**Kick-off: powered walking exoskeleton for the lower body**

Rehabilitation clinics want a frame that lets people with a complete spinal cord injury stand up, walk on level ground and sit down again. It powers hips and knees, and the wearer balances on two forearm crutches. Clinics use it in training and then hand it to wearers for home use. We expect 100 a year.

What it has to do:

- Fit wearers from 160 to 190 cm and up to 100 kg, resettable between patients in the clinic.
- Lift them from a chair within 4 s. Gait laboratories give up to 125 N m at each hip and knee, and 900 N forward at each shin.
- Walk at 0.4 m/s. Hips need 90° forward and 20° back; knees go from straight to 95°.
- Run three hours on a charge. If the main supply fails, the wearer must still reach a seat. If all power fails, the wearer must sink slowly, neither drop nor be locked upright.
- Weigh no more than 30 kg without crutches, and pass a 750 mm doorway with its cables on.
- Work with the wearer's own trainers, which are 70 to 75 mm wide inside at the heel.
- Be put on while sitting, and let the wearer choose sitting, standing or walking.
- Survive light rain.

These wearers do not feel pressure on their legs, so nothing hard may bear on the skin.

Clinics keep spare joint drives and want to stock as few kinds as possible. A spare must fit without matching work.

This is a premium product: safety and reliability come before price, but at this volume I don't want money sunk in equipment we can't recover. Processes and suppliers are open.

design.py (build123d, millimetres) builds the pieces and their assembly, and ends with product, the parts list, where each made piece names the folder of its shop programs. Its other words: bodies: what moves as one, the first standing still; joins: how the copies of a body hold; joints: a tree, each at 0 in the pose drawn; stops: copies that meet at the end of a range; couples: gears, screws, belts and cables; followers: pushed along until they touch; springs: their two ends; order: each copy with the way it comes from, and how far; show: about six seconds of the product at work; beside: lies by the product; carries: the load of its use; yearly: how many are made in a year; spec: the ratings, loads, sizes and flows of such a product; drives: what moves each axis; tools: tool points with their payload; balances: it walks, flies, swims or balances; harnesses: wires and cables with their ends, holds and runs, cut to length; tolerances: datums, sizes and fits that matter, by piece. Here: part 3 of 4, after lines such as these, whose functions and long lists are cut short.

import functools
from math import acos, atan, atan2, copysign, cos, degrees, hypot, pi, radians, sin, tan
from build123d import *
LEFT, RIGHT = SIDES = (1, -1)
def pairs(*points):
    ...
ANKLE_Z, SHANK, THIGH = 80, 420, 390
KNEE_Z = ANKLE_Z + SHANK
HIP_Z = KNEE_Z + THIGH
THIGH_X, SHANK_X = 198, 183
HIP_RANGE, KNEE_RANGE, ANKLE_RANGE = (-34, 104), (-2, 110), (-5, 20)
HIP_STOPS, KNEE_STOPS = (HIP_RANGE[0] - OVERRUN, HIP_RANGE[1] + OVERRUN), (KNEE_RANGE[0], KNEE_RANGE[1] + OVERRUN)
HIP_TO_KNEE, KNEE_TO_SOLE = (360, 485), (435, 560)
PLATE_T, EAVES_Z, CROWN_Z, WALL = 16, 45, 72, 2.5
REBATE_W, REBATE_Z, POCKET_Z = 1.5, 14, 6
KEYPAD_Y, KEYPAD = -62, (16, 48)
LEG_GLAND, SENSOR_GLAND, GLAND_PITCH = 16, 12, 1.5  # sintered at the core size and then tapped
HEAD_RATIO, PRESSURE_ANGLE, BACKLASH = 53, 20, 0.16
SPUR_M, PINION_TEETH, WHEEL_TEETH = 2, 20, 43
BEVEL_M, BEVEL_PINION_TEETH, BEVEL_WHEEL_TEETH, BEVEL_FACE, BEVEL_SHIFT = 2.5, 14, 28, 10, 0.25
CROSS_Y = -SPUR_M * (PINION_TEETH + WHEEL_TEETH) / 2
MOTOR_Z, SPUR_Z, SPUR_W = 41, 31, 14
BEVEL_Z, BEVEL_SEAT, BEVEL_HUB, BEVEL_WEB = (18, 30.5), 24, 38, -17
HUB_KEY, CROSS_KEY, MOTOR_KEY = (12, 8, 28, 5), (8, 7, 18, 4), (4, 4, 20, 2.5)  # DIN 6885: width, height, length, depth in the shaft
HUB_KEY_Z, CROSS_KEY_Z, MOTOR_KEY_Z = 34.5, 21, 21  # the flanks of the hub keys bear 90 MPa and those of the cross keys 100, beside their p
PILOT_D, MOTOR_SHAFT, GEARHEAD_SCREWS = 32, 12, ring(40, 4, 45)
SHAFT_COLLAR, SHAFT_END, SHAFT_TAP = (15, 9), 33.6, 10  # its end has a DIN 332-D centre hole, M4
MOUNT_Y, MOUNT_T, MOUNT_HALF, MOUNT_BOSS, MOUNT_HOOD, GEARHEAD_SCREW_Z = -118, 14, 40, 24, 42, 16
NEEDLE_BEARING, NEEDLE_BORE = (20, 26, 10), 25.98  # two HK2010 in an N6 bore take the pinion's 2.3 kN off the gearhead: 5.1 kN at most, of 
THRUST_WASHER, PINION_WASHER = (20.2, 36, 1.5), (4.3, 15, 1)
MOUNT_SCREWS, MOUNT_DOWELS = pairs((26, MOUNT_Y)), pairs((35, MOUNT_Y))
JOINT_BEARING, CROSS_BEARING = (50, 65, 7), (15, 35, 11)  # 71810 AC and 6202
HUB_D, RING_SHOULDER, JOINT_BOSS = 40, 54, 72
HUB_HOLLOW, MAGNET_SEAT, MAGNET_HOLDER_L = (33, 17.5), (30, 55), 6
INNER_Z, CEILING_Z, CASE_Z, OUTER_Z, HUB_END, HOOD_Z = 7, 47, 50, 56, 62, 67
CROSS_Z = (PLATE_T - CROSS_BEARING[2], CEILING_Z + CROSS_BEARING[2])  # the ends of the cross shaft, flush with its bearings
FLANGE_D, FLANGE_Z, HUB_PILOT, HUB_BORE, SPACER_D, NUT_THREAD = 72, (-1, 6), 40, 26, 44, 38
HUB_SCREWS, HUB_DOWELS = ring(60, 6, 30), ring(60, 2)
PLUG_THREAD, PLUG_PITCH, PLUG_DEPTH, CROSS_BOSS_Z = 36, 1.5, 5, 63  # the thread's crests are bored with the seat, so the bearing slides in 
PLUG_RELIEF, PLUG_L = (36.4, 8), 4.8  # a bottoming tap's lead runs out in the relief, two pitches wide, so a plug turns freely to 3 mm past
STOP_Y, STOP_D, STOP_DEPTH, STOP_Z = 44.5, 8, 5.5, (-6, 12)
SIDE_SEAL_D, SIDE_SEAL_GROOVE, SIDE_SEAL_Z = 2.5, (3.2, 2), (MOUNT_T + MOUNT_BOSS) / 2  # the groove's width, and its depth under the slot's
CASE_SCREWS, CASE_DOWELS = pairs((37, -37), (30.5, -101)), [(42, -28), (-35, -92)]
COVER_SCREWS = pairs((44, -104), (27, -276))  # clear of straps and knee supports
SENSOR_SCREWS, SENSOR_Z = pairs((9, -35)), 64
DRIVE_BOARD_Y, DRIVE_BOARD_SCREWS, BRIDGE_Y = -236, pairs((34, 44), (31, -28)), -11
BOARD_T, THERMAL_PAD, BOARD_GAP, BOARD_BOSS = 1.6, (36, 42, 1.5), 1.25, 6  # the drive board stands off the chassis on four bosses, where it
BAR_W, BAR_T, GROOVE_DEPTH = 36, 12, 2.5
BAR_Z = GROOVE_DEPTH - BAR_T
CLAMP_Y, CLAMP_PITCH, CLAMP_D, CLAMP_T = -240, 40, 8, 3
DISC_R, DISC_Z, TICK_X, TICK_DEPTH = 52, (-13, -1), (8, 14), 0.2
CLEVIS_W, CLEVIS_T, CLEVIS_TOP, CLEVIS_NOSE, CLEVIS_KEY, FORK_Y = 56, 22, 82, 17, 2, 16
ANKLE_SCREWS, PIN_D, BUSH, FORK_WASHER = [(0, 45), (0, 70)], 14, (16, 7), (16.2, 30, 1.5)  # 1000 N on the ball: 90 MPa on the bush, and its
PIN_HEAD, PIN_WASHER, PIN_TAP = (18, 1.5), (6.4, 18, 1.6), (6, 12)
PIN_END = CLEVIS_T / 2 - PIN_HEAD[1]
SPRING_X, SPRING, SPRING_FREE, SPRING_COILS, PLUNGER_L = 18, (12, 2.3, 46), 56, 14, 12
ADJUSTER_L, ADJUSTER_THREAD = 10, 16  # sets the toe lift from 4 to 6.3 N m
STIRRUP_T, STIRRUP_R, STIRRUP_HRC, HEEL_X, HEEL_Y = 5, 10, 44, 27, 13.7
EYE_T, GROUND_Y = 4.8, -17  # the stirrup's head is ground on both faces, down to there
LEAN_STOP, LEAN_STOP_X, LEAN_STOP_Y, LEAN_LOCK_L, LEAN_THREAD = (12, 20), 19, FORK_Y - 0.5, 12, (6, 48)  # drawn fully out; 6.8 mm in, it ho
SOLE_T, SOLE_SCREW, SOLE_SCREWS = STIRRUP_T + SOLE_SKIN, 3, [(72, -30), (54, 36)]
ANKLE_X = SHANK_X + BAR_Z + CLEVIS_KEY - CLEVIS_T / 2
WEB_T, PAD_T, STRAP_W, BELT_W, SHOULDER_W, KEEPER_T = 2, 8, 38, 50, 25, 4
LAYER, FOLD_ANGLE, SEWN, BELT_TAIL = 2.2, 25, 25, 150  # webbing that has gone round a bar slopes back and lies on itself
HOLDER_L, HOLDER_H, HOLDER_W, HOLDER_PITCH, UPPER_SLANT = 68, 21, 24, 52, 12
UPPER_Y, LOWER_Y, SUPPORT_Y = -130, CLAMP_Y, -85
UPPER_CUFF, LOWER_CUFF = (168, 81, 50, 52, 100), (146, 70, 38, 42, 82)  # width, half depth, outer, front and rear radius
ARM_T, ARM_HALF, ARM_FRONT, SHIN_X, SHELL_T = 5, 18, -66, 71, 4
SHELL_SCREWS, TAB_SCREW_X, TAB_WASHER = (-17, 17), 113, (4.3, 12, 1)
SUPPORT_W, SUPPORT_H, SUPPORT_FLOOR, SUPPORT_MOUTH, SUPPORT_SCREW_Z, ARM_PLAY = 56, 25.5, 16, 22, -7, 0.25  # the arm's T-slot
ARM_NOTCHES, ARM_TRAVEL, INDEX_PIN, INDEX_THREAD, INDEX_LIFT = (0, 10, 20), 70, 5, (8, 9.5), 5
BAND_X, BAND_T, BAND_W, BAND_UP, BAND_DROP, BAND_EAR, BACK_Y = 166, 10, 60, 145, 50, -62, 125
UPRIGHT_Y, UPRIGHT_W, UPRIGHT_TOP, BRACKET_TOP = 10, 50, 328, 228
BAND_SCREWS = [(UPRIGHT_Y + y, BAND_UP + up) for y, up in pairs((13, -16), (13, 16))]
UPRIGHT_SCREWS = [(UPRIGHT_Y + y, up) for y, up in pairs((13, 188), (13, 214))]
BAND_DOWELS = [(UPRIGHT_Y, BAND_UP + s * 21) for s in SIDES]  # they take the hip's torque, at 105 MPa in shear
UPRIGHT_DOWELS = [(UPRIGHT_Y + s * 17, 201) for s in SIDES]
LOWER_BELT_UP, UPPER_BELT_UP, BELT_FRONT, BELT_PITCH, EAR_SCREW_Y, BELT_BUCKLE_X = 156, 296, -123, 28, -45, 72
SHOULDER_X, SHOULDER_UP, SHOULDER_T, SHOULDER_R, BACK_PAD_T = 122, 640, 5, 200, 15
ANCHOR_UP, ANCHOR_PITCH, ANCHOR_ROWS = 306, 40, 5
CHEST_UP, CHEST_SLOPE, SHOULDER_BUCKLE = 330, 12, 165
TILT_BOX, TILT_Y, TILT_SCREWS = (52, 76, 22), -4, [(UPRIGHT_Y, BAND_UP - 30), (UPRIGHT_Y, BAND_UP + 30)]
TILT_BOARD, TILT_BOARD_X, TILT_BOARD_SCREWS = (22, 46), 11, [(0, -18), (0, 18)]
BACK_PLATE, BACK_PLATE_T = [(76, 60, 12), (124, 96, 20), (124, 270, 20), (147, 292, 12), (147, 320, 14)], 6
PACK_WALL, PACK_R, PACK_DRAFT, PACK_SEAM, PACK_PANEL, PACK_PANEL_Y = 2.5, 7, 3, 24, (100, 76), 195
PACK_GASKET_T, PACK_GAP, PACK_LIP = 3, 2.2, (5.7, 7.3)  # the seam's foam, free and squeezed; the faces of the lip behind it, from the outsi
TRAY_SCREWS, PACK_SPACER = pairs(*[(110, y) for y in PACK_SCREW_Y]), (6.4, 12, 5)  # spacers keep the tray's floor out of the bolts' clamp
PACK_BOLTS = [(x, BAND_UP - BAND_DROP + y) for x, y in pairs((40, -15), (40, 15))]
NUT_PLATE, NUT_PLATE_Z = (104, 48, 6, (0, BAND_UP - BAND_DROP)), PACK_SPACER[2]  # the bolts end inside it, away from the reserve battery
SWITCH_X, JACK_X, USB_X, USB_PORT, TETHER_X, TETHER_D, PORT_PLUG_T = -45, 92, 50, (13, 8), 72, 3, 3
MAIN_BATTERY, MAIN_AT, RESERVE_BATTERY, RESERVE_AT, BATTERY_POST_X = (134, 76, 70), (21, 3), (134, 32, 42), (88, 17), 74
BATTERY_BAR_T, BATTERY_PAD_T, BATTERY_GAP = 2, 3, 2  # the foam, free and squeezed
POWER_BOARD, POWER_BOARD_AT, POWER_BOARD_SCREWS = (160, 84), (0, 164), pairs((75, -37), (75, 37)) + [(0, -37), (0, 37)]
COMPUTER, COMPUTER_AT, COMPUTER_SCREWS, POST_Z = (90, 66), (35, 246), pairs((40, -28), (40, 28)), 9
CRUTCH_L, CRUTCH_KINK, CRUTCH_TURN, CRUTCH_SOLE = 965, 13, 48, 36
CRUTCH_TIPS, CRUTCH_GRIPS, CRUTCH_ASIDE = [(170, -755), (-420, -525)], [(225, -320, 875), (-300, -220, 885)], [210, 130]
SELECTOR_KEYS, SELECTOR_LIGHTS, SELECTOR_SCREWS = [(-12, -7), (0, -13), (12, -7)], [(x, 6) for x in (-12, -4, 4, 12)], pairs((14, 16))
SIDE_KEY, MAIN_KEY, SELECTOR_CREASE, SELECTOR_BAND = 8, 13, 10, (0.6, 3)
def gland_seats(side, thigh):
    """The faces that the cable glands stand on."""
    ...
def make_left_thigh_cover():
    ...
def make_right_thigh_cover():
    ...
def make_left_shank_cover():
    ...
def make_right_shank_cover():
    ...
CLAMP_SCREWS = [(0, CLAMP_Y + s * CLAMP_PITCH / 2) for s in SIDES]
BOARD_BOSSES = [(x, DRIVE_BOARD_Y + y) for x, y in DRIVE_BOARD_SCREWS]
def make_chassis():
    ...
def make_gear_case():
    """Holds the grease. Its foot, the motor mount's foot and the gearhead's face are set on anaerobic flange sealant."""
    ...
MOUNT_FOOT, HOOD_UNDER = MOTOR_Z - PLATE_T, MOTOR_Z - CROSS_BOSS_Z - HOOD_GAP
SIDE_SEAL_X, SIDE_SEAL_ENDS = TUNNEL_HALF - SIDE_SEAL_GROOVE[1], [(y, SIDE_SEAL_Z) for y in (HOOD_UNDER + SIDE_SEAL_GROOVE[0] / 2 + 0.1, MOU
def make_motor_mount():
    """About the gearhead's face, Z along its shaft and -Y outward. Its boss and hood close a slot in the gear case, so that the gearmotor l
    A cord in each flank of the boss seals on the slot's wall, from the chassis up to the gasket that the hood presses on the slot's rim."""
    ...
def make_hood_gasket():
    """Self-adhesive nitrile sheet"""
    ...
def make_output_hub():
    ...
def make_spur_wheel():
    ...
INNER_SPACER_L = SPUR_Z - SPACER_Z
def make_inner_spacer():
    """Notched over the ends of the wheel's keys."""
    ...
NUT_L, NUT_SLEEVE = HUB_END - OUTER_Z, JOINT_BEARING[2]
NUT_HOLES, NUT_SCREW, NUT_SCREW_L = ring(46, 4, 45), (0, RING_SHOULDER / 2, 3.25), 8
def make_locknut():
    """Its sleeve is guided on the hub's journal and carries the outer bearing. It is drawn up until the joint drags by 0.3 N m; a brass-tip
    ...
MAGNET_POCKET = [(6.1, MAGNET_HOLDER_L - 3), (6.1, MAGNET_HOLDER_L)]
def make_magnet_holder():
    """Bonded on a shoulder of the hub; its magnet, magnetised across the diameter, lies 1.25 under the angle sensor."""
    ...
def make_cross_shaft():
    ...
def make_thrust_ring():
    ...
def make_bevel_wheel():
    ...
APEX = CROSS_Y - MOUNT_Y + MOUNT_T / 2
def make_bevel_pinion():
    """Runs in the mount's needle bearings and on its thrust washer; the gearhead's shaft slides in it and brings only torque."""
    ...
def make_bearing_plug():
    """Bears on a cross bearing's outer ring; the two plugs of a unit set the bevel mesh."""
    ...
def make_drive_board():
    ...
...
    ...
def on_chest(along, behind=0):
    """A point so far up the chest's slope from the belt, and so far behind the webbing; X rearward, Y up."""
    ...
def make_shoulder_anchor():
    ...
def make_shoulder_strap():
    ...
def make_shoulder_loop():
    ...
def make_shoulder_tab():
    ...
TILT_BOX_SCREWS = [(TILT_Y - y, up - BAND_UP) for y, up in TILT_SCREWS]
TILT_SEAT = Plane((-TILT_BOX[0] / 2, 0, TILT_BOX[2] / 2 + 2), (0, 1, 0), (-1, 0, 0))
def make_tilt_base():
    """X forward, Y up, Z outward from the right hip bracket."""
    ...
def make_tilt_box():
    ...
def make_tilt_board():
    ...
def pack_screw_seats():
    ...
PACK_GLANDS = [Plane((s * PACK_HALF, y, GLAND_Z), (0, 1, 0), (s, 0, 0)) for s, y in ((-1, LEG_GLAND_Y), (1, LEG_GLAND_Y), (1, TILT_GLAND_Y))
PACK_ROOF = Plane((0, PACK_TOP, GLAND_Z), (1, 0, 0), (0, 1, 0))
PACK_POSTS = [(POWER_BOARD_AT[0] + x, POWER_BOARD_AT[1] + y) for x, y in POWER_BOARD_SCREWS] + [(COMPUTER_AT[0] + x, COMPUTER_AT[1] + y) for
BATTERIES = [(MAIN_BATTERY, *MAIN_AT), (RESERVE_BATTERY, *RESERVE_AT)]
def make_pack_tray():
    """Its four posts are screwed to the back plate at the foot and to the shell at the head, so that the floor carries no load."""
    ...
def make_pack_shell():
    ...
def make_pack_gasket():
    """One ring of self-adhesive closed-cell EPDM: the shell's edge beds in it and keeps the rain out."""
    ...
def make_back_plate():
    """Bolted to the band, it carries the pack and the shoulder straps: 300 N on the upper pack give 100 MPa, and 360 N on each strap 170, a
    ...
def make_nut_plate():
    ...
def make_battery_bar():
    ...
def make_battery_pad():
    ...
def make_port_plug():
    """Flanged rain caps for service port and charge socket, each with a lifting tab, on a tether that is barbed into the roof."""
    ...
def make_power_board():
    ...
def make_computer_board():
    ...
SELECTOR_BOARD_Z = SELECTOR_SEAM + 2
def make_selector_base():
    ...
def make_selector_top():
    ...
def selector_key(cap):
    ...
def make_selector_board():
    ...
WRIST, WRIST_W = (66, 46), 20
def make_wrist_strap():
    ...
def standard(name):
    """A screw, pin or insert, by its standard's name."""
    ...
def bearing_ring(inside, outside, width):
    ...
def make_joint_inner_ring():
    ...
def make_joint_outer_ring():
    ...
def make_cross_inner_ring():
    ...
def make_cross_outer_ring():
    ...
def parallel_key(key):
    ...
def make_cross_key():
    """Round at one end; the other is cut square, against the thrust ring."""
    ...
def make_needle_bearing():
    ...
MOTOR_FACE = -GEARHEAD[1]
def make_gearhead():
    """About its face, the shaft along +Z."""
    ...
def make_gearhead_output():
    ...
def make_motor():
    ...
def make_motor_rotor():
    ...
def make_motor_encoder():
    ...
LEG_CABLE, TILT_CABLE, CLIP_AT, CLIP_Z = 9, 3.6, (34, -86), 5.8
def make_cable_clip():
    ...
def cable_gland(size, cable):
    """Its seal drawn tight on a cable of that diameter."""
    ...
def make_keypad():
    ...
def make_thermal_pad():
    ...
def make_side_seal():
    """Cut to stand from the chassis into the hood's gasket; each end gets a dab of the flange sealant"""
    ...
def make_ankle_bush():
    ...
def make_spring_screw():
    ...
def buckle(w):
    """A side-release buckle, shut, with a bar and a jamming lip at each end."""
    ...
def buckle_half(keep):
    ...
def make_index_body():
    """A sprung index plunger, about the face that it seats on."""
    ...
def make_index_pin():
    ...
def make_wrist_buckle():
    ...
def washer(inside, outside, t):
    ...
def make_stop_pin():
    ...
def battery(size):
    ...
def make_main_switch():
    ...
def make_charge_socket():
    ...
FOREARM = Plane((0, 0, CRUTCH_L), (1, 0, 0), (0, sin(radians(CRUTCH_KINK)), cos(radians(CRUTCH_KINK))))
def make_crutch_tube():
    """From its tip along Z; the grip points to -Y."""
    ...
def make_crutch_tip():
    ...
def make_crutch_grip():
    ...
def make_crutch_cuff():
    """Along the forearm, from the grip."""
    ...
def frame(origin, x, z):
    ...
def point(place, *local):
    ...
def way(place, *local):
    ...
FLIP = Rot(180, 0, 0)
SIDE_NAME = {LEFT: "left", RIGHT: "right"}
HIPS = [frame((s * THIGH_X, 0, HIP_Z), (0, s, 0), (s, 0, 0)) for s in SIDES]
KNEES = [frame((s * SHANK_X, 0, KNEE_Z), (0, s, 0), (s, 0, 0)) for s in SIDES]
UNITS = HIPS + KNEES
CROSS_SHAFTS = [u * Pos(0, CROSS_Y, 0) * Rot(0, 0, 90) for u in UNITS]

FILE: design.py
GEARMOTORS = [u * Pos(0, MOUNT_Y - MOUNT_T / 2, MOTOR_Z) * Rot(-90, 0, 0) for u in UNITS]
STRUTS = [u * Pos(0, -SHANK, BAR_Z) for u in KNEES]
ANKLES = [frame((s * ANKLE_X, 0, ANKLE_Z), (0, 1, 0), (1, 0, 0)) for s in SIDES]
ANKLE_PINS = [frame((s * ANKLE_X, 0, ANKLE_Z), (0, s, 0), (s, 0, 0)) for s in SIDES]
SPRINGS = [Pos(s * ANKLE_X, SPRING_X, ANKLE_Z + HEEL_Y) for s in SIDES]
HOLDERS = [u * Pos(0, y, 0) for units, y in ((HIPS, UPPER_Y), (HIPS, LOWER_Y), (KNEES, SUPPORT_Y)) for u in units]
SUPPORTS = HOLDERS[4:]
HOLDER_TOPS = [h * holder_top(UPPER_SLANT if k < 2 else 0).location for k, h in enumerate(HOLDERS[:4])] + [h * Pos(0, 0, ARM_Z) * FLIP for h in SUPPORTS]
CUFFS = [top * frame((0, 0, 0), (0, 0, 1), (0, s, 0)) for top, s in zip(HOLDER_TOPS, SIDES * 3)]
INDEXES = [h * INDEX_SEAT.location for h in SUPPORTS]
PELVIS = Pos(0, 0, HIP_Z)
PELVIS_SIDES = [frame((s * BAND_X, UPRIGHT_Y, HIP_Z), (0, s, 0), (s, 0, 0)) * Pos(-UPRIGHT_Y, 0, 0) for s in SIDES]
KEEPERS = [top * Pos(0, 0, WEB_T) for top in HOLDER_TOPS[:4] + [h * end.location for h, end in zip(SUPPORTS, SUPPORT_ENDS)]]
KEEPERS += [frame((s * (BELT_X + WEB_T / 2), y, HIP_Z + up), (0, 0, 1), (s, 0, 0)) for y, up in ((UPRIGHT_Y, UPPER_BELT_UP), (EAR_SCREW_Y, LOWER_BELT_UP)) for s in SIDES]
KEEPERS += [frame((s * SHOULDER_X, BACK_Y - WEB_T, HIP_Z + ANCHOR_UP), (1, 0, 0), (0, -1, 0)) for s in SIDES]
BUCKLES = [c * frame((buckle_x(cuff), -cuff[1], 0), (1, 0, 0), (0, -1, 0)) for c, cuff in zip(CUFFS, [UPPER_CUFF] * 2 + [LOWER_CUFF] * 2)]
CALF_BUCKLES = [c * frame((CALF_X + WEB_T / 2, CALF_BUCKLE_Y, 0), (0, 1, 0), (1, 0, 0)) for c in CUFFS[4:]]
BELT_FRONTS = [frame((0, BELT_FRONT - WEB_T / 2, HIP_Z + up), (1, 0, 0), (0, -1, 0)) for up in (UPPER_BELT_UP, LOWER_BELT_UP)]
SHOULDERS = [frame((s * SHOULDER_X, 0, HIP_Z), (0, 1, 0), (1, 0, 0)) for s in SIDES]
SHOULDER_BUCKLES = [place * Pos(*on_chest(SHOULDER_BUCKLE, -WEB_T / 2)) * Rot(0, 0, -CHEST_SLOPE) * frame((0, 0, 0), (0, 1, 0), (-1, 0, 0)) for place in SHOULDERS]
PACK = frame((0, BACK_Y + BACK_PLATE_T, HIP_Z), (-1, 0, 0), (0, 1, 0))
TILT = frame((-BAND_X - BAND_T - BAR_T, TILT_Y, HIP_Z + BAND_UP), (0, -1, 0), (-1, 0, 0))
GLANDS = [u * seat.location for k, u in enumerate(UNITS) for seat in gland_seats(SIDES[k % 2], k < 2)] + [PACK * seat.location for seat in PACK_GLANDS] + [TILT * TILT_SEAT.location]
CLIPS = [u * Pos(s * CLIP_AT[0], CLIP_AT[1], CASE_Z) for u, s in zip(HIPS, SIDES)]
CRUTCH_WAYS = [Vector(grip) - Vector(tip) for tip, grip in zip(CRUTCH_TIPS, CRUTCH_GRIPS)]
CRUTCHES = [frame((*tip, CRUTCH_SOLE / 2 * sin(radians(up.get_angle(Vector(0, 0, 1))))), Vector(0, 1, 0).cross(up), up) * Rot(0, 0, -s * CRUTCH_TURN)
            for s, tip, up in zip(SIDES, CRUTCH_TIPS, CRUTCH_WAYS)]
WATCH = CRUTCHES[0] * FOREARM.location * frame((0, -11 - WEB_T, 70), (0, 0, 1), (0, -1, 0))


def spots(places, at, z, flip=False):
    return [place * Pos(x, y, z) * (FLIP if flip else Pos()) for place in places for x, y in at]


def keyed(places, d, key, z, sides=SIDES):
    return [place * frame((s * (d / 2 - key[3]), 0, z), (0, s, 0), (s, 0, 0)) for place in places for s in sides]

STANDARD = {
    "Dowel": "ISO2338 4x16", "Hub dowel": "ISO2338 6x16", "Band dowel": "ISO2338 6x20", "Magnet": "MAGNET 6x3", "Pin screw": "ISO7380 M6x10",
    "Lean stop": "ISO4026 M12x20", "Lean lock": "ISO4026 M12x12", "Tray screw": "ISO10642 M4x12",
    "Case screw": "ISO4762 M5x40", "Mount screw": "ISO4762 M5x20", "Gearhead screw": "ISO4762 M5x25", "Pinion screw": "ISO7380 M4x8", "Hub screw": "ISO4762 M6x12",
    "Board screw": "ISO7380 M3x8", "Cover screw": "ISO4762 M3x16", "Cover insert": "INSERT M3x6", "Clamp screw": "ISO7380 M8x25", "Ankle screw": "ISO4762 M6x16",
    "Sole screw": "ISO10642 M3x6", "Holder screw": "ISO4762 M5x20", "Support screw": "ISO4762 M5x16", "Keeper screw": "ISO10642 M4x12",
    "Shell screw": "ISO10642 M4x8", "Tab screw": "ISO7380 M4x8", "Band screw": "ISO10642 M6x20", "Pack bolt": "ISO10642 M6x30", "Pack screw": "ISO7380 M4x8",
    "Pack insert": "INSERT M4x6", "Post screw": "TAPPING 3x8", "Tilt screw": "ISO4762 M4x25", "Selector screw": "TAPPING 2.2x9.5",
}


def fitted(name, places):
    return copies(standard(STANDARD[name]), places)


def copies(piece, places):
    return [place * piece for place in places]


if __name__ == "__main__":
    joint_bearings = [u * Pos(0, 0, z) for u in UNITS for z in (INNER_Z, OUTER_Z - JOINT_BEARING[2])]
    cross_bearings = [c * Pos(0, 0, z) for c in CROSS_SHAFTS for z in (CROSS_Z[0], CEILING_Z)]
    battery_tops = [PACK * Pos(0, y, z + size[2] + BATTERY_GAP) for size, y, z in BATTERIES]
    shell_seats = [PACK * seat.location for seat in pack_screw_seats()]
    tab_seats = [c * frame((TAB_SCREW_X, ARM_FRONT - ARM_T / 2 - WEB_T, 0), (1, 0, 0), (0, -1, 0)) for c in CUFFS[4:]]
    bar_ends = pairs((BATTERY_POST_X, 0))
    lean_stops = [Pos(s * ANKLE_X, -LEAN_STOP_X, ANKLE_Z + LEAN_STOP_Y + LEAN_STOP[1]) for s in SIDES]
    assembly = Compound(children=[
        PELVIS * make_pelvic_band(),  # Pelvic band-1
        HIPS[0] * make_left_hip_bracket(),  # Left hip bracket-1
        HIPS[1] * make_right_hip_bracket(),  # Right hip bracket-1
        *copies(make_trunk_upright(), PELVIS_SIDES),  # Trunk upright
        *fitted("Band screw", spots(PELVIS_SIDES, BAND_SCREWS + UPRIGHT_SCREWS, 0, True)),  # Band screw
        *fitted("Band dowel", spots(PELVIS_SIDES, BAND_DOWELS + UPRIGHT_DOWELS, 0.5)),  # Band dowel
        *copies(make_chassis(), UNITS),  # Chassis
        *copies(make_gear_case(), UNITS),  # Gear case
        *copies(make_motor_mount(), GEARMOTORS),  # Motor mount
        *copies(make_hood_gasket(), spots(UNITS, [(0, 0)], CROSS_BOSS_Z)),  # Hood gasket
        *copies(make_side_seal(), [g * frame((s * (SIDE_SEAL_X + SIDE_SEAL_D / 2), MOUNT_FOOT, SIDE_SEAL_Z), (1, 0, 0), (0, -1, 0)) for g in GEARMOTORS for s in SIDES]),  # Side seal
        *copies(make_output_hub(), UNITS),  # Output hub
        *copies(make_spur_wheel(), spots(UNITS, [(0, 0)], SPUR_Z)),  # Spur wheel
        *copies(make_inner_spacer(), spots(UNITS, [(0, 0)], SPUR_Z - INNER_SPACER_L)),  # Inner spacer
        *copies(make_locknut(), spots(UNITS, [(0, 0)], OUTER_Z)),  # Locknut
        *copies(standard(f"ISO4026 M3x{NUT_SCREW_L}"), [u * Pos(0, 0, OUTER_Z) * frame(NUT_SCREW, (1, 0, 0), (0, 1, 0)) for u in UNITS]),  # Nut screw
        *copies(make_magnet_holder(), spots(UNITS, [(0, 0)], MAGNET_SEAT[1])),  # Magnet holder
        *fitted("Magnet", spots(UNITS, [(0, 0)], MAGNET_SEAT[1] + MAGNET_POCKET[0][1])),  # Magnet
        *copies(parallel_key(HUB_KEY), keyed(UNITS, HUB_D, HUB_KEY, HUB_KEY_Z)),  # Hub key
        *copies(make_joint_inner_ring(), joint_bearings),  # Joint inner ring
        *copies(make_joint_outer_ring(), joint_bearings),  # Joint outer ring
        *copies(make_cross_shaft(), CROSS_SHAFTS),  # Cross shaft
        *copies(make_bevel_wheel(), spots(CROSS_SHAFTS, [(0, 0)], MOTOR_Z)),  # Bevel wheel
        *copies(make_thrust_ring(), spots(CROSS_SHAFTS, [(0, 0)], PLATE_T)),  # Thrust ring
        *copies(make_cross_key(), keyed(CROSS_SHAFTS, BEVEL_SEAT, CROSS_KEY, CROSS_KEY_Z)),  # Cross key
        *copies(make_cross_inner_ring(), cross_bearings),  # Cross inner ring
        *copies(make_cross_outer_ring(), cross_bearings),  # Cross outer ring
        *copies(make_bearing_plug(), [c * end for c in CROSS_SHAFTS for end in (Pos(0, 0, CROSS_Z[0]) * FLIP, Pos(0, 0, CROSS_Z[1]))]),  # Bearing plug
        *copies(make_bevel_pinion(), spots(GEARMOTORS, [(0, 0)], APEX)),  # Bevel pinion
        *copies(parallel_key(MOTOR_KEY), keyed(GEARMOTORS, MOTOR_SHAFT, MOTOR_KEY, MOTOR_KEY_Z, [1])),  # Motor key
        *copies(washer(*PINION_WASHER), spots(GEARMOTORS, [(0, 0)], SHAFT_END)),  # Pinion washer
        *fitted("Pinion screw", spots(GEARMOTORS, [(0, 0)], SHAFT_END + PINION_WASHER[2])),  # Pinion screw
        *copies(make_needle_bearing(), [g * Pos(0, 0, MOUNT_BOSS - n * NEEDLE_BEARING[2]) for g in GEARMOTORS for n in (1, 2)]),  # Needle bearing
        *copies(bearing_ring(*THRUST_WASHER), spots(GEARMOTORS, [(0, 0)], MOUNT_BOSS)),  # Thrust washer
        *copies(make_gearhead(), GEARMOTORS),  # Gearhead
        *copies(make_gearhead_output(), GEARMOTORS),  # Gearhead output
        *copies(make_motor(), GEARMOTORS),  # Motor
        *copies(make_motor_rotor(), GEARMOTORS),  # Motor rotor
        *copies(make_motor_encoder(), GEARMOTORS),  # Motor encoder
        *fitted("Gearhead screw", spots(GEARMOTORS, GEARHEAD_SCREWS, GEARHEAD_SCREW_Z)),  # Gearhead screw
        *fitted("Mount screw", spots(UNITS, MOUNT_SCREWS, 5.5, True)),  # Mount screw
        *fitted("Case screw", spots(UNITS, CASE_SCREWS, CASE_Z - 5)),  # Case screw
        *fitted("Dowel", spots(UNITS, CASE_DOWELS + MOUNT_DOWELS, PLATE_T - 10)),  # Dowel
        *copies(make_stop_pin(), spots(UNITS, [(0, STOP_Y)], 0)),  # Stop pin
        *fitted("Hub dowel", spots(UNITS, HUB_DOWELS, FLANGE_Z[1] - 16)),  # Hub dowel
        *fitted("Hub screw", spots(UNITS, HUB_SCREWS, DISC_Z[0] + 6.5, True)),  # Hub screw
        *copies(make_thermal_pad(), spots(UNITS, [(0, DRIVE_BOARD_Y + BRIDGE_Y)], REBATE_Z - BOARD_GAP)),  # Thermal pad
        *copies(make_drive_board(), spots(UNITS, [(0, DRIVE_BOARD_Y)], REBATE_Z)),  # Drive board
        *copies(make_angle_board(), [u * Pos(0, 0, SENSOR_Z + BOARD_T) * Rot(0, 180, 0) for u in UNITS]),  # Angle board
        *fitted("Board screw", [p for u in UNITS for p in spots([u], BOARD_BOSSES, REBATE_Z + BOARD_T) + spots([u], SENSOR_SCREWS, SENSOR_Z + BOARD_T)]),  # Board screw
        HIPS[0] * make_left_thigh_cover(),  # Left thigh cover-1
        HIPS[1] * make_right_thigh_cover(),  # Right thigh cover-1
        KNEES[0] * make_left_shank_cover(),  # Left shank cover-1
        KNEES[1] * make_right_shank_cover(),  # Right shank cover-1
        *fitted("Cover insert", spots(UNITS, COVER_SCREWS, PLATE_T, True)),  # Cover insert
        *fitted("Cover screw", spots(UNITS, COVER_SCREWS, 5, True)),  # Cover screw
        *copies(make_keypad(), spots(UNITS, [(0, KEYPAD_Y)], CROWN_Z - 0.6)),  # Keypad
        *copies(cable_gland(LEG_GLAND, LEG_CABLE), GLANDS[:8]),  # Gland
        *copies(cable_gland(SENSOR_GLAND, TILT_CABLE), GLANDS[8:]),  # Sensor gland
        *copies(make_cable_clip(), CLIPS),  # Cable clip
        KNEES[0] * make_left_knee_arm(),  # Left knee arm-1
        KNEES[1] * make_right_knee_arm(),  # Right knee arm-1
        *copies(make_shank_strut(), STRUTS),  # Shank strut
        *copies(make_clamp_plate(), spots(UNITS, [(0, CLAMP_Y)], BAR_Z - CLAMP_T)),  # Clamp plate
        *fitted("Clamp screw", spots(UNITS, CLAMP_SCREWS, BAR_Z - CLAMP_T, True)),  # Clamp screw
        *copies(make_clamp_pad(), spots(KNEES, [(0, CLAMP_Y)], BAR_Z - CLAMP_T, True)),  # Clamp pad
        *copies(make_ankle_clevis(), ANKLES),  # Ankle clevis
        *fitted("Ankle screw", spots(STRUTS, ANKLE_SCREWS, BAR_T - 6.5)),  # Ankle screw
        *copies(make_ankle_bush(), spots(ANKLES, [(0, 0)], -BUSH[1] / 2)),  # Ankle bush
        *copies(washer(*FORK_WASHER), [a * turn * Pos(0, 0, EYE_T / 2) for a in ANKLES for turn in (Pos(), FLIP)]),  # Fork washer
        *copies(make_ankle_pin(), ANKLE_PINS),  # Ankle pin
        *copies(washer(*PIN_WASHER), spots(ANKLE_PINS, [(0, 0)], PIN_END)),  # Pin washer
        *fitted("Pin screw", spots(ANKLE_PINS, [(0, 0)], PIN_END + PIN_WASHER[2])),  # Pin screw
        *copies(make_ankle_plunger(), SPRINGS),  # Ankle plunger
        *copies(make_ankle_spring(), spots(SPRINGS, [(0, 0)], PLUNGER_L)),  # Ankle spring
        *copies(make_spring_screw(), spots(SPRINGS, [(0, 0)], PLUNGER_L + SPRING[2])),  # Spring screw
        *fitted("Lean stop", lean_stops),  # Lean stop
        *fitted("Lean lock", spots(lean_stops, [(0, 0)], LEAN_LOCK_L)),  # Lean lock
        frame((ANKLE_X, 0, ANKLE_Z), (-1, 0, 0), (0, 1, 0)) * make_left_stirrup(),  # Left stirrup-1
        frame((-ANKLE_X, 0, ANKLE_Z), (1, 0, 0), (0, -1, 0)) * make_right_stirrup(),  # Right stirrup-1
        Pos(ANKLE_X, 0, 0) * make_left_footplate(),  # Left footplate-1
        Pos(-ANKLE_X, 0, 0) * make_right_footplate(),  # Right footplate-1
        *fitted("Sole screw", [Pos(s * (ANKLE_X - x), y, SOLE_T) for s in SIDES for x, y in SOLE_SCREWS]),  # Sole screw
        *copies(make_slanted_holder(), HOLDERS[:2]),  # Slanted holder
        *copies(make_strap_holder(), HOLDERS[2:4]),  # Strap holder
        *fitted("Holder screw", spots(HOLDERS[:4], HOLDER_HOLES, -10, True)),  # Holder screw
        *copies(make_support_holder(), SUPPORTS),  # Support holder
        *fitted("Support screw", spots(SUPPORTS, HOLDER_HOLES, SUPPORT_SCREW_Z, True)),  # Support screw
        *copies(make_index_body(), INDEXES),  # Index body
        *copies(make_index_pin(), INDEXES),  # Index pin
        *copies(make_side_pad(), [c * Plane.YZ.offset(SUPPORT_H + ARM_Z).location for c in CUFFS[4:]]),  # Side pad
        *copies(make_upper_thigh_strap(), CUFFS[:2]),  # Upper thigh strap
        *copies(make_upper_thigh_pad(), CUFFS[:2]),  # Upper thigh pad
        *copies(make_lower_thigh_strap(), CUFFS[2:4]),  # Lower thigh strap
        *copies(make_lower_thigh_pad(), CUFFS[2:4]),  # Lower thigh pad
        *copies(make_support_arm(), CUFFS[4:]),  # Support arm
        *copies(make_shin_shell(), CUFFS[4:]),  # Shin shell
        *copies(make_shin_pad(), CUFFS[4:]),  # Shin pad
        *copies(make_calf_strap(), CUFFS[4:]),  # Calf strap
        *copies(make_calf_tab(), CUFFS[4:]),  # Calf tab
        *fitted("Shell screw", [c * frame((SHIN_X, SHELL_Y, z), (1, 0, 0), (0, 1, 0)) for c in CUFFS[4:] for z in SHELL_SCREWS]),  # Shell screw
        *copies(washer(*TAB_WASHER), tab_seats),  # Tab washer
        *fitted("Tab screw", spots(tab_seats, [(0, 0)], TAB_WASHER[2])),  # Tab screw
        *copies(buckle(STRAP_W), BUCKLES),  # Strap buckle
        *copies(buckle_half(Keep.TOP), CALF_BUCKLES),  # Buckle socket
        *copies(buckle_half(Keep.BOTTOM), CALF_BUCKLES),  # Buckle plug
        *copies(make_keeper(), KEEPERS),  # Keeper
        *fitted("Keeper screw", spots(KEEPERS, KEEPER_HOLES, KEEPER_T)),  # Keeper screw
        PELVIS * Pos(0, 0, UPPER_BELT_UP) * make_chest_belt(),  # Chest belt-1
        PELVIS * Pos(0, 0, LOWER_BELT_UP) * make_waist_belt(),  # Waist belt-1
        PELVIS * Pos(0, 0, LOWER_BELT_UP) * make_waist_tab(),  # Waist tab-1
        *copies(buckle(BELT_W), spots(BELT_FRONTS, [(BELT_BUCKLE_X, 0)], 0)),  # Belt buckle
        *copies(make_belt_pad(), spots(BELT_FRONTS, [(-35, 0)], LAYER)),  # Belt pad
        *copies(make_belt_liner(), spots(BELT_FRONTS, [(0, 0)], -WEB_T - PAD_T)),  # Belt liner
        *copies(make_hip_pad(), spots(PELVIS_SIDES, [(UPRIGHT_Y, 0)], -PAD_T)),  # Hip pad
        PACK * Pos(0, 0, -BACK_PLATE_T - BAND_T - BACK_PAD_T) * make_back_pad(),  # Back pad-1
        *copies(make_shoulder_strap(), SHOULDERS),  # Shoulder strap
        *copies(make_shoulder_anchor(), SHOULDERS),  # Shoulder anchor
        *copies(make_shoulder_loop(), SHOULDERS),  # Shoulder loop
        *copies(make_shoulder_tab(), SHOULDERS),  # Shoulder tab
        *copies(buckle(SHOULDER_W), SHOULDER_BUCKLES),  # Shoulder buckle
        PACK * Pos(0, 0, -BACK_PLATE_T) * make_back_plate(),  # Back plate-1
        PACK * make_pack_tray(),  # Pack tray-1
        *fitted("Tray screw", spots([PACK], TRAY_SCREWS, -BACK_PLATE_T, True)),  # Tray screw
        PACK * Pos(0, 0, PACK_SEAM - PACK_GAP) * make_pack_gasket(),  # Pack gasket-1
        PACK * make_pack_shell(),  # Pack shell-1
        PACK * Pos(0, 0, NUT_PLATE_Z) * make_nut_plate(),  # Nut plate-1
        *copies(washer(*PACK_SPACER), spots([PACK], PACK_BOLTS, 0)),  # Pack spacer
        *fitted("Pack bolt", spots([PACK], PACK_BOLTS, -BACK_PLATE_T - BAND_T, True)),  # Pack bolt
        PACK * Pos(0, *MAIN_AT) * battery(MAIN_BATTERY),  # Main battery-1
        PACK * Pos(0, *RESERVE_AT) * battery(RESERVE_BATTERY),  # Reserve battery-1
        *copies(make_battery_bar(), battery_tops),  # Battery bar
        *copies(make_battery_pad(), spots(battery_tops, [(0, 0)], -BATTERY_PAD_T)),  # Battery pad
        *fitted("Pack insert", spots(battery_tops, bar_ends, 0) + spots(shell_seats, [(0, 0)], -PACK_WALL) + spots([PACK], TRAY_SCREWS, 0, True)),  # Pack insert
        *fitted("Pack screw", spots(battery_tops, bar_ends, BATTERY_BAR_T) + shell_seats),  # Pack screw
        PACK * Pos(*POWER_BOARD_AT, POST_Z) * make_power_board(),  # Power board-1
        PACK * Pos(*COMPUTER_AT, POST_Z) * make_computer_board(),  # Computer board-1
        *fitted("Post screw", spots([PACK], PACK_POSTS, POST_Z + BOARD_T) + spots([TILT * Pos(TILT_BOARD_X, 0, 0)], TILT_BOARD_SCREWS, 8 + BOARD_T)),  # Post screw
        PACK * PACK_ROOF.location * Pos(SWITCH_X, 0, 0) * make_main_switch(),  # Main switch-1
        PACK * PACK_ROOF.location * Pos(JACK_X, 0, 0) * make_charge_socket(),  # Charge socket-1
        PACK * PACK_ROOF.location * make_port_plug(),  # Port plug-1
        TILT * make_tilt_base(),  # Tilt base-1
        TILT * make_tilt_box(),  # Tilt box-1
        TILT * Pos(TILT_BOARD_X, 0, 8) * make_tilt_board(),  # Tilt board-1
        *fitted("Tilt screw", spots([TILT], TILT_BOX_SCREWS, 17)),  # Tilt screw
        WATCH * make_selector_base(),  # Selector base-1
        WATCH * make_selector_top(),  # Selector top-1
        WATCH * Pos(0, 0, SELECTOR_BOARD_Z) * make_selector_board(),  # Selector board-1
        *copies(selector_key(SIDE_KEY), spots([WATCH], SELECTOR_KEYS[::2], SELECTOR_BOARD_Z + BOARD_T)),  # Selector key
        WATCH * Pos(*SELECTOR_KEYS[1], SELECTOR_BOARD_Z + BOARD_T) * selector_key(MAIN_KEY),  # Main key-1
        *fitted("Selector screw", spots([WATCH], SELECTOR_SCREWS, 6.5, True)),  # Selector screw
        WATCH * frame((0, 0, 0), (0, 1, 0), (1, 0, 0)) * make_wrist_strap(),  # Wrist strap-1
        WATCH * frame((0, 0, -WRIST[1] - WEB_T), (0, 1, 0), (0, 0, -1)) * make_wrist_buckle(),  # Wrist buckle-1
        *copies(make_crutch_tube(), CRUTCHES),  # Crutch tube
        *copies(make_crutch_tip(), CRUTCHES),  # Crutch tip
        *copies(make_crutch_grip(), CRUTCHES),  # Crutch grip
        *copies(make_crutch_cuff(), [c * FOREARM.location for c in CRUTCHES]),  # Crutch cuff
    ])


# Pieces

def thread(d, pitch, start, end, male=False):
    return {"male": male, "d": d, "pitch": pitch, "from": list(start), "to": list(end)}


ANODISED, SHELL, WEBBING, PADDING = "#2b2c30 anodised", "#1f2022 plastic", "#161616 fabric", "#2c2c2e fabric"
MADE = [
    ("aluminium 6061-T6", ANODISED, "Chassis, Pelvic band, Trunk upright, Slanted holder, Strap holder, Support holder, Keeper, Back plate"),
    ("aluminium 6061-T6", "aluminium", "Gear case, Motor mount, Magnet holder, Nut plate"),
    ("aluminium 7075-T6", ANODISED, "Left hip bracket, Right hip bracket, Left knee arm, Right knee arm, Shank strut, Ankle clevis, Bearing plug"),
    ("alloy steel 42CrMo4", "#2b2c30 paint", "Support arm"),
    ("alloy steel 42CrMo4", "zinc steel", "Left stirrup, Right stirrup"),
    ("alloy steel 42CrMo4", "steel", "Output hub, Inner spacer, Locknut, Thrust ring"),
    ("case-hardening steel 16MnCr5", "steel", "Spur wheel, Cross shaft, Bevel wheel, Bevel pinion"),
    ("stainless steel 304", "stainless steel", "Clamp plate, Battery bar"),
    ("stainless steel 420", "stainless steel", "Ankle pin"),
    ("phosphor bronze", "bronze", "Ankle plunger"),
    ("spring steel", "steel", "Ankle spring"),
    ("PA12", SHELL, "Left thigh cover, Right thigh cover, Left shank cover, Right shank cover, Pack tray, Tilt base, Tilt box, Selector base, Selector top"),
    ("PA12", "white plastic", "Left footplate, Right footplate"),
    ("ABS", SHELL, "Shin shell, Pack shell"),
    ("fabric", WEBBING, "Upper thigh strap, Lower thigh strap, Calf strap, Calf tab, Chest belt, Waist belt, Waist tab, Shoulder anchor, Shoulder loop, Shoulder tab, Wrist strap"),
    ("fabric", PADDING, "Upper thigh pad, Lower thigh pad, Shin pad, Side pad, Clamp pad, Belt pad, Belt liner, Hip pad, Back pad, Shoulder strap"),
    ("foam", "black foam", "Battery pad, Pack gasket"),
    ("rubber", "black rubber", "Hood gasket"),
    ("silicone", "grey rubber", "Thermal pad"),
    ("silicone", "black rubber", "Port plug"),
    ("FR4", "green plastic", "Drive board, Angle board, Power board, Computer board, Tilt board, Selector board"),
]
GEARMOTOR = "DC motor 24 V 150 W 7000 rpm, 40 x 71, with 53:1 planetary gearbox 52 mm and 500-line encoder"
CRUTCH = "forearm crutch, telescopic aluminium"
INDEX = "spring-loaded index plunger M8x1 with a hardened 5 mm steel pin and a knob"
STRAP_BUCKLE = "side-release buckle for 38 mm webbing"
BOUGHT = {
    "Gearhead": (GEARMOTOR, "steel", 470), "Gearhead output": (GEARMOTOR, "steel", 300), "Motor": (GEARMOTOR, "blackened steel", 360),
    "Motor rotor": (GEARMOTOR, "copper", 120), "Motor encoder": (GEARMOTOR, "black plastic", 15),
    "Joint inner ring": ("angular-contact ball bearing 71810 AC 50x65x7, sealed", "steel", 20), "Joint outer ring": ("angular-contact ball bearing 71810 AC 50x65x7, sealed", "steel", 31),
    "Hub key": ("parallel key DIN 6885 A 12x8x28", "steel", 19), "Cross key": ("parallel key DIN 6885 AB 8x7, cut to 12", "steel", 5), "Motor key": ("parallel key DIN 6885 A 4x4x20", "steel", 2),
    "Needle bearing": ("drawn-cup needle roller bearing HK2010 20x26x10", "steel", 12), "Thrust washer": ("PTFE-lined bronze thrust washer 20x36x1.5", "bronze", 8),
    "Pinion washer": ("large washer 4.3 x 15 x 1", "steel", 1.3), "Nut screw": (f"brass-tipped socket set screw, M3, {NUT_SCREW_L} long", "blackened steel", 0.3),
    "Index body": (INDEX, "stainless steel", 8), "Index pin": (INDEX, "black plastic", 6),
    "Side seal": ("nitrile rubber O-ring cord 2.5 mm, cut to 47.5", "black rubber", 0.3), "Pack spacer": ("spacer sleeve 6.4 x 12 x 5", "stainless steel", 3.2),
    "Fork washer": ("PTFE-lined bronze thrust washer 16x30x1.5", "bronze", 6),
    "Ankle bush": ("PTFE-lined bronze bush 14x16x7", "bronze", 2.6), "Spring screw": ("socket set screw, fine thread M14x1.5, 10 long, with a locking patch", "stainless steel", 9),
    "Stop pin": ("hardened parallel pin DIN 6325, 8 m6 x 18", "steel", 7), "Pin washer": ("large washer DIN 9021, 6.4 x 18 x 1.6", "stainless steel", 2.8),
    "Tab washer": ("large washer DIN 9021, 4.3 x 12 x 1", "stainless steel", 0.8), "Wrist buckle": ("side-release buckle for 20 mm webbing", "#353538 plastic", 4),
    "Keypad": ("membrane keypad, 2 keys, 24 V 30 mA, self-adhesive, with leads", "light grey plastic", 2),
    "Cable clip": ("self-adhesive nylon cable clip, 9 mm", "white plastic", 0.4), "Main switch": ("sealed rocker switch IP65, 30 V 6 A, for a 19 x 13 cut-out", "black plastic", 5),
    "Selector key": ("tact switch 12 V 50 mA with a round cap", "dark grey plastic", 0.4), "Main key": ("tact switch 12 V 50 mA with a large round cap", "dark grey plastic", 0.7),
    "Strap buckle": (STRAP_BUCKLE, "#353538 plastic", 18), "Buckle socket": (STRAP_BUCKLE, "#353538 plastic", 11), "Buckle plug": (STRAP_BUCKLE, "#353538 plastic", 7),
    "Belt buckle": ("side-release buckle for 50 mm webbing", "#353538 plastic", 25), "Shoulder buckle": ("side-release buckle for 25 mm webbing", "#353538 plastic", 11),
    "Main battery": ("lithium-ion battery 7S4P of 35 A cells, 25.9 V 10.4 Ah, 100 A peak for 10 s, with protection, balancing and thermistor", "blue plastic", 1420),
    "Reserve battery": ("lithium-polymer battery 7S of 50C cells, 25.9 V 2 Ah, 100 A peak for 10 s, with protection, balancing and thermistor", "grey plastic", 390),

    "Crutch tube": (CRUTCH, "#16305c paint", 280), "Crutch tip": (CRUTCH, "black rubber", 110), "Crutch grip": (CRUTCH, "grey plastic", 125), "Crutch cuff": (CRUTCH, "grey plastic", 85),
}
PIECES = {name: {"folder": name.lower().replace(" ", "_"), "material": material, "finish": finish} for material, finish, names in MADE for name in names.split(", ")}
PIECES |= {name: {"bought": sold, "finish": finish, "grams": grams} for name, (sold, finish, grams) in BOUGHT.items()}
PIECES |= {name: {"bought": sold} for name, sold in (STANDARD | {"Cross inner ring": "BEARING 6202", "Cross outer ring": "BEARING 6202", "Charge socket": "JACK 5.5x2.1"}).items()}
PIECES |= {name: {"bought": f"GLAND M{size}", "finish": "black plastic"} for name, size in (("Gland", LEG_GLAND), ("Sensor gland", SENSOR_GLAND))}
for name, material in (("Crutch tip", "rubber"), ("Side seal", "rubber"), ("Index pin", "stainless steel 420")):
    PIECES[name]["material"] = material
THREADS = {
    "Gearhead": [thread(5, 0.8, (x, y, 0), (x, y, -11)) for x, y in GEARHEAD_SCREWS],
    "Gearhead output": [thread(4, 0.7, (0, 0, SHAFT_END), (0, 0, SHAFT_END - SHAFT_TAP))],
    "Nut screw": [thread(3, 0.5, (0, 0, 0), (0, 0, -NUT_SCREW_L), True)],
    "Index body": [thread(INDEX_THREAD[0], 1, (0, 0, 0), (0, 0, -INDEX_THREAD[1]), True)],
    "Spring screw": [thread(14, 1.5, (0, 0, 0), (0, 0, ADJUSTER_L), True)],
    "Ankle clevis": [thread(14, 1.5, (SPRING_X, CLEVIS_TOP, 0), (SPRING_X, CLEVIS_TOP - ADJUSTER_THREAD, 0))],
    "Output hub": [thread(NUT_THREAD, 1, (0, 0, OUTER_Z + 0.5), (0, 0, HUB_END), True)],
    "Locknut": [thread(NUT_THREAD, 1, (0, 0, 0), (0, 0, NUT_L))],
    "Bearing plug": [thread(PLUG_THREAD, PLUG_PITCH, (0, 0, 0), (0, 0, PLUG_L), True)],
    "Chassis": [thread(PLUG_THREAD, PLUG_PITCH, (0, CROSS_Y, 0), (0, CROSS_Y, PLUG_DEPTH))],
    "Gear case": [thread(PLUG_THREAD, PLUG_PITCH, (0, CROSS_Y, CROSS_BOSS_Z), (0, CROSS_Y, CROSS_BOSS_Z - PLUG_DEPTH))],
}
for name, threads in THREADS.items():
    PIECES[name]["threads"] = threads


# Bodies, joins and joints. Units count 0 to 3: left hip, right hip, left knee, right knee

def of(k, name, count=1):
    """The copies of a piece that belong to the k-th of several like assemblies."""
    return [f"{name}-{k * count + n + 1}" for n in range(count)]


def one(k, name):
    return f"{name}-{k + 1}"


def many(k, listed):
    """As of(), from a list such as "Chassis, 4 Dowel"."""
    return [c for item in listed.split(", ") for c in (of(k, item[2:], int(item[0])) if item[0].isdigit() else of(k, item))]


def sided(k, name):
    return f"{SIDE_NAME[SIDES[k % 2]].title()} {name}-1"


UNIT_NAMES = [f"{SIDE_NAME[s]} {joint}" for joint in ("hip", "knee") for s in SIDES]
HOUSINGS = [f"{SIDE_NAME[s]} {link}" for link in ("thigh", "shank") for s in SIDES]
COVERS = [f"{name.capitalize()} cover-1" for name in HOUSINGS]
GLAND_COPIES = of(0, "Gland", 8) + of(0, "Sensor gland", 2)
UNIT_GLANDS = [["Gland-1", "Gland-2"], ["Gland-3", "Gland-4"], ["Gland-5"], ["Gland-6"]]
HUB_PARTS = "Output hub, Spur wheel, Inner spacer, Locknut, Nut screw, Magnet holder, Magnet, 2 Hub key, 2 Joint inner ring, 2 Hub dowel, 6 Hub screw"
CASING_PARTS = ("Chassis, Gear case, Motor mount, Hood gasket, 2 Side seal, 2 Needle bearing, Thrust washer, 2 Joint outer ring, 2 Cross outer ring, 2 Bearing plug, Gearhead, Motor, Motor encoder, "
                "4 Gearhead screw, 2 Mount screw, 4 Case screw, 4 Dowel, Stop pin, Thermal pad, Drive board, Angle board, 6 Board screw, 4 Cover insert, 4 Cover screw, Keypad, Clamp plate, 2 Clamp screw")
CUFF_PARTS = "2 Holder screw, Keeper, 2 Keeper screw, Strap buckle"
CRUTCH_PARTS = "Crutch tube, Crutch tip, Crutch grip, Crutch cuff"
SELECTOR_PARTS = "Selector base, Selector top, Selector board, 2 Selector key, Main key, 2 Selector screw, Wrist strap, Wrist buckle"
HOLDER_COPIES = of(0, "Slanted holder", 2) + of(0, "Strap holder", 2) + of(0, "Support holder", 2)
SPUR_RATIO, BEVEL_RATIO = WHEEL_TEETH / PINION_TEETH, BEVEL_WHEEL_TEETH / BEVEL_PINION_TEETH
RATIO, EFFICIENCY = HEAD_RATIO * BEVEL_RATIO * SPUR_RATIO, 0.65
MOTOR_RPM, MOTOR_RATED, MOTOR_PEAK = 7000, 0.18, 0.9  # N m at 6 A and at 30 A

bodies, joins, joints, couples, drives, stops, followers, springs = {"pelvis": []}, [], [], [], [], [], [], []
for k, s in enumerate(SIDES):
    side = SIDE_NAME[s]
    bodies[f"{side} thigh"] = (many(k, CUFF_PARTS + ", Upper thigh strap, Upper thigh pad, Lower thigh strap, Lower thigh pad, Cable clip")
                               + many(k + 2, CUFF_PARTS) + [HOLDER_COPIES[k], HOLDER_COPIES[k + 2]])
    bodies[f"{side} knee arm"] = [sided(k, "knee arm")] + many(k + 2, HUB_PARTS)
    bodies[f"{side} shank"] = many(k, "Support holder, 2 Support screw, Index body, Side pad, Clamp pad, Calf strap, Buckle socket") + many(k + 4, "Keeper, 2 Keeper screw")
    bodies[f"{side} knee support"] = many(k, "Support arm, Shin shell, Shin pad, Calf tab, 2 Shell screw, Tab washer, Tab screw, Buckle plug")
    bodies[f"{side} index pin"] = of(k, "Index pin")
    bodies[f"{side} strut"] = many(k, "Shank strut, Ankle clevis, 2 Ankle screw, Ankle pin, Pin washer, Pin screw, Ankle spring, Spring screw, Lean stop, Lean lock")
    bodies[f"{side} foot"] = [sided(k, "stirrup"), sided(k, "footplate")] + many(k, "Ankle bush, 2 Fork washer, 2 Sole screw")
    bodies[f"{side} plunger"] = of(k, "Ankle plunger")
    bodies[f"{side} crutch"] = many(k, CRUTCH_PARTS) + (many(0, SELECTOR_PARTS) if s == LEFT else [])
    thigh_travel, shank_travel = [length - THIGH for length in HIP_TO_KNEE], [length - SHANK for length in KNEE_TO_ANKLE]
    clear = {f"{side} crutch": CRUTCH_ASIDE[k]}
    off_floor = clear | {f"{side} hip": 90}
    joints += [
        {"name": f"{side} hip", "type": "hinge", "on": "pelvis", "moves": f"{side} thigh", "at": [s * THIGH_X, 0, HIP_Z], "axis": [-1, 0, 0], "range": HIP_RANGE, "after": clear},
        {"name": f"{side} thigh length", "type": "slide", "on": f"{side} thigh", "moves": f"{side} knee arm", "at": point(HIPS[k], 0, CLAMP_Y, 0), "axis": [0, 0, -1],
         "range": thigh_travel, "after": off_floor, "holds_by": [one(k, "Clamp plate"), sided(k, "knee arm")]},
        {"name": f"{side} knee", "type": "hinge", "on": f"{side} knee arm", "moves": f"{side} shank", "at": [s * SHANK_X, 0, KNEE_Z], "axis": [1, 0, 0], "range": KNEE_RANGE},
        {"name": f"{side} shank length", "type": "slide", "on": f"{side} shank", "moves": f"{side} strut", "at": point(KNEES[k], 0, CLAMP_Y, 0), "axis": [0, 0, -1],
         "range": shank_travel, "after": off_floor, "holds_by": [one(k + 2, "Clamp plate"), one(k, "Shank strut")]},
        {"name": f"{side} index pin", "type": "slide", "on": f"{side} shank", "moves": f"{side} index pin", "at": point(INDEXES[k], 0, 0, 0), "axis": [0, 0, -1],
         "range": [0, INDEX_LIFT], "holds_by": many(k, "Index body, Index pin")},  # its own spring presses it home
        {"name": f"{side} knee support", "type": "slide", "on": f"{side} shank", "moves": f"{side} knee support", "at": point(CUFFS[k + 4], ARM_T / 2, 0, 0), "axis": [0, -1, 0],
         "range": [0, ARM_TRAVEL], "comes_out": True, "after": {f"{side} index pin": INDEX_LIFT}, "holds_by": many(k, "Index pin, Support arm")},
        {"name": f"{side} ankle", "type": "hinge", "on": f"{side} strut", "moves": f"{side} foot", "at": [s * ANKLE_X, 0, ANKLE_Z], "axis": [-1, 0, 0], "range": ANKLE_RANGE,
         "after": off_floor, "holds_by": "load"},  # the wearer's weight flattens the foot; unloaded, the spring lifts the toes to their stop
        {"name": f"{side} plunger", "type": "slide", "on": f"{side} strut", "moves": f"{side} plunger", "at": point(SPRINGS[k], 0, 0, PLUNGER_L / 2), "axis": [0, 0, 1], "range": [-7, 3]},
        {"name": f"{side} crutch", "type": "slide", "on": "pelvis", "moves": f"{side} crutch", "at": [*CRUTCH_TIPS[k], 0], "axis": [s, 0, 0], "range": [0, CRUTCH_ASIDE[k]],
         "loose": True},  # the wearer holds it, and sets it anywhere
    ]
    for name, travel, unit, bar in ((f"{side} thigh length", thigh_travel, k, sided(k, "knee arm")), (f"{side} shank length", shank_travel, k + 2, one(k, "Shank strut"))):
        stops += [{"joint": name, "at": end, "between": [bar, screw]} for end, screw in zip(travel, of(unit, "Clamp screw", 2)[::-1])]
    stops += [{"joint": f"{side} ankle", "at": end, "between": [sided(k, "stirrup"), stop]} for end, stop in zip(ANKLE_RANGE, many(k, "Ankle clevis, Lean stop"))]
    stops.append({"joint": f"{side} knee", "at": KNEE_STOPS[0], "between": [sided(k, "knee arm"), one(k + 2, "Stop pin")]})
    followers.append({"joint": f"{side} plunger", "between": [one(k, "Ankle plunger"), sided(k, "stirrup")], "toward": -1})
    springs.append({"copy": one(k, "Ankle spring"), "from": [f"{side} strut", point(SPRINGS[k], 0, 0, PLUNGER_L + SPRING[2])], "to": [f"{side} plunger", point(SPRINGS[k], 0, 0, PLUNGER_L)]})
    joins.append([one(k, "Ankle bush"), sided(k, "stirrup"), "press"])
    joins += [[one(k, f"{which} thigh pad"), one(k, f"{which} thigh strap"), "glue"] for which in ("Upper", "Lower")]  # self-adhesive hook-and-loop tape
    joins += [[*many(k, pair), "glue"] for pair in ("Shin pad, Shin shell", "Side pad, Support holder")]  # likewise, so that they peel off their screws
    joins.append([one(k, "Clamp pad"), one(k + 2, "Clamp plate"), "glue"])  # likewise
    joins.append([one(k, "Hip pad"), "Pelvic band-1", "glue"])  # likewise
    joins += [[one(k + n, "Strap buckle"), one(k, strap), "sew"] for n, strap in ((0, "Upper thigh strap"), (2, "Lower thigh strap"))]
    joins += [[*many(k, pair), "sew"] for pair in ("Buckle plug, Calf tab", "Shoulder buckle, Shoulder loop", "Shoulder loop, Shoulder strap", "Shoulder anchor, Shoulder strap")]
    joins += [[*many(k, "Buckle socket, Calf strap"), "tie"], [one(k, "Shoulder tab"), "Chest belt-1", "sew"]]
    joins += [[*many(k, pair), "glue"] for pair in ("Battery pad, Battery bar", "Cable clip, Gear case")]  # self-adhesive
    joins += [[dowel, sided(k, "hip bracket"), "press"] for dowel in of(k, "Band dowel", 4)] + [[*many(k, "Crutch tip, Crutch tube"), "press"]]

for k, (name, housing, unit, gearmotor) in enumerate(zip(UNIT_NAMES, HOUSINGS, UNITS, GEARMOTORS)):
    bodies[housing] += many(k, CASING_PARTS) + [COVERS[k]] + UNIT_GLANDS[k]
    cross, pinion, rotor = (f"{name} {part}" for part in ("cross shaft", "bevel pinion", "rotor"))
    bodies[cross] = many(k, "Cross shaft, Bevel wheel, Thrust ring, 2 Cross key, 2 Cross inner ring")
    bodies[pinion] = many(k, "Gearhead output, Bevel pinion, Motor key, Pinion washer, Pinion screw")
    bodies[rotor] = of(k, "Motor rotor")
    joints += [
        {"name": cross, "type": "hinge", "on": housing, "moves": cross, "at": point(unit, 0, CROSS_Y, MOTOR_Z), "axis": way(unit, 0, 0, 1)},
        {"name": pinion, "type": "hinge", "on": housing, "moves": pinion, "at": point(gearmotor, 0, 0, 0), "axis": [0, 0, 1]},
        {"name": rotor, "type": "hinge", "on": housing, "moves": rotor, "at": point(gearmotor, 0, 0, MOTOR_FACE), "axis": [0, 0, 1]},
    ]
    couples += [
        {"follows": cross, "drive": name, "ratio": SPUR_RATIO * SIDES[k % 2] * (-1 if k < 2 else 1), "between": [one(k, "Cross shaft"), one(k, "Spur wheel")]},
        {"follows": pinion, "drive": cross, "ratio": -BEVEL_RATIO, "between": [one(k, "Bevel pinion"), one(k, "Bevel wheel")]},
        {"follows": rotor, "drive": pinion, "ratio": HEAD_RATIO, "between": [one(k, "Motor rotor"), one(k, "Gearhead output")], "unit": True},
    ]
    drives.append({"joint": name, "by": many(k, "Motor, Motor rotor"), "rated": round(MOTOR_RATED * RATIO * EFFICIENCY, 1),
                   "peak": round(MOTOR_PEAK * RATIO * EFFICIENCY), "speed": round(MOTOR_RPM * 6 / RATIO), "brake": False})  # without supply the shorted motor only damps the joint
    pressed = [("Spur wheel, 2 Hub dowel", one(k, "Output hub")), ("2 Cross inner ring, Bevel wheel", one(k, "Cross shaft")), ("2 Needle bearing", one(k, "Motor mount")),
               ("4 Dowel, Stop pin", one(k, "Chassis")), ("4 Cover insert", COVERS[k])]  # the inserts are knurled and set hot
    joins += [[c, into, "press"] for listed, into in pressed for c in many(k, listed)] + [[one(2 * k, "Joint inner ring"), one(k, "Output hub"), "press"]]
    joins += [[c, into, "press"] for c, into in zip(of(k, "Joint outer ring", 2), many(k, "Chassis, Gear case"))]
    joins += [[*many(k, pair), "glue"] for pair in ("Magnet, Magnet holder", "Magnet holder, Output hub")]
    joins += [[*many(k, pair), "glue"] for pair in ("Thermal pad, Chassis", "Hood gasket, Gear case")] + [[one(k, "Keypad"), COVERS[k], "glue"]]  # self-adhesive

joins += [[c, "Pack tray-1", "press"] for c in of(0, "Pack insert", 12)]  # knurled and set hot
joins += [[a, b, "sew"] for a, b in (("Belt buckle-1", "Chest belt-1"), ("Belt buckle-2", "Waist tab-1"), ("Wrist buckle-1", "Wrist strap-1"))]
joins += [[pad, strap, "glue"] for k, strap in enumerate(("Chest belt-1", "Waist belt-1")) for pad in many(k, "Belt pad, Belt liner")]  # self-adhesive hook-and-loop tape
joins += [["Back pad-1", "Pack tray-1", "glue"]]  # likewise
joins += [["Pack gasket-1", "Pack tray-1", "glue"]]  # self-adhesive
joins += [["Main switch-1", "Pack tray-1", "snap"], ["Port plug-1", "Pack tray-1", "snap"]]
joins += [["Wrist strap-1", "Selector base-1", "glue"]]
joins += [["Wrist strap-1", "Crutch tube-1", "tie"]]
joins += [[key, "Selector board-1", "solder"] for key in many(0, "2 Selector key, Main key")]


# Order of assembly

def put(names, place=None, toward=(0, 0, 1), travel=70):
    names = [names] if isinstance(names, str) else names
    return {"put": names} if place is None else {"put": names, "from": way(place, *toward), "travel": travel}


def group(name, *steps):
    return {"group": name, "steps": list(steps)}


OUT, IN = (0, 0, 1), (0, 0, -1)


def unit_steps(k):
    name, u, g, c = UNIT_NAMES[k], UNITS[k], GEARMOTORS[k], CROSS_SHAFTS[k]
    near, far = 2 * k, 2 * k + 1
    return [
        group(f"{name} mount", put(one(k, "Motor mount")), *[put(bearing, g, IN) for bearing in of(k, "Needle bearing", 2)],
              *[put(seal, g, (s, 0, 0)) for seal, s in zip(of(k, "Side seal", 2), SIDES)]),
        group(f"{name} gearmotor", put(many(k, "Gearhead, Gearhead output, Motor, Motor rotor, Motor encoder")), put(one(k, "Motor key"), g, (1, 0, 0)), put(f"@{name} mount", g),
              put(of(k, "Gearhead screw", 4), g), *[put(part, g) for part in many(k, "Thrust washer, Bevel pinion, Pinion washer, Pinion screw")]),
        group(f"{name} cross shaft", put(one(k, "Cross shaft")), *[put(key, c, (s, 0, 0)) for key, s in zip(of(k, "Cross key", 2), SIDES)],
              put(one(k, "Bevel wheel"), c, IN), put(one(k, "Thrust ring"), c, IN), put(many(near, "Cross inner ring, Cross outer ring"), c, IN)),
        group(f"{name} unit", put(one(k, "Chassis")), put(one(k, "Stop pin"), u, IN), put(of(k, "Dowel", 4), u),
              put(many(near, "Joint inner ring, Joint outer ring"), u, IN), put(one(k, "Output hub"), u, IN, 90), put(of(k, "Hub dowel", 2), u, IN),
              put(one(k, "Inner spacer"), u), *[put(key, u, (s, 0, 0)) for key, s in zip(of(k, "Hub key", 2), SIDES)],
              put(one(k, "Thermal pad"), u), put(one(k, "Drive board"), u), put(of(k, "Board screw", 6)[:4], u),
              put(f"@{name} cross shaft", u), put(one(k, "Spur wheel"), u), put(one(k, "Gear case"), u), put(of(k, "Case screw", 4), u),
              put(many(far, "Joint inner ring, Joint outer ring"), u), put(one(k, "Locknut"), u), put(one(k, "Nut screw"), u, (0, 1, 0)),
              put(many(far, "Cross inner ring, Cross outer ring"), u), put(one(k, "Hood gasket"), u), put(f"@{name} gearmotor", u), put(of(k, "Mount screw", 2), u, IN),
              put(one(near, "Bearing plug"), u, IN), put(one(far, "Bearing plug"), u),
              put(one(k, "Magnet holder"), u), put(one(k, "Magnet"), u), put(one(k, "Angle board"), u), put(of(k, "Board screw", 6)[4:] + of(k, "Cable clip") * (k < 2), u)),
        group(f"{name} cover", put(COVERS[k]), put(of(k, "Cover insert", 4), u, IN), put(one(k, "Keypad"), u),
              *[put(gland, GLANDS[int(gland[6:]) - 1]) for gland in UNIT_GLANDS[k]]),
    ]


def leg_steps(k):
    side, hip, knee, ankle = SIDE_NAME[SIDES[k]], HIPS[k], KNEES[k], ANKLES[k]
    return [
        group(f"{side} stirrup", put(sided(k, "stirrup")), put(one(k, "Ankle bush"), knee), *[put(ring, ankle, (0, 0, s)) for ring, s in zip(of(k, "Fork washer", 2), SIDES)]),
        group(f"{side} foot", put(one(k, "Ankle clevis")), put(f"@{side} stirrup", PELVIS, IN), put(one(k, "Ankle pin"), knee, IN), put(one(k, "Pin washer"), knee), put(one(k, "Pin screw"), knee),
              put(one(k, "Ankle plunger"), PELVIS, travel=90), put(one(k, "Ankle spring"), PELVIS), put(many(k, "Spring screw, Lean stop"), PELVIS), put(one(k, "Lean lock"), PELVIS),
              {"put": [sided(k, "footplate")], "path": [[0, 0, 12], [-110 * SIDES[k], 0, 0]]}, put(of(k, "Sole screw", 2), PELVIS, travel=180),
              put(one(k, "Shank strut"), knee), put(of(k, "Ankle screw", 2), knee)),
        group(f"{side} leg", put(f"@{side} knee unit"), put(sided(k, "knee arm"), knee, IN), put(of(k + 2, "Hub screw", 6), knee, IN),
              put(f"@{side} hip unit", hip), put(one(k, "Clamp plate"), hip, IN), put(of(k, "Clamp screw", 2), hip, IN),
              put(f"@{side} foot", knee, IN), put(one(k + 2, "Clamp plate"), knee, IN), put(of(k + 2, "Clamp screw", 2), knee, IN)),
    ]
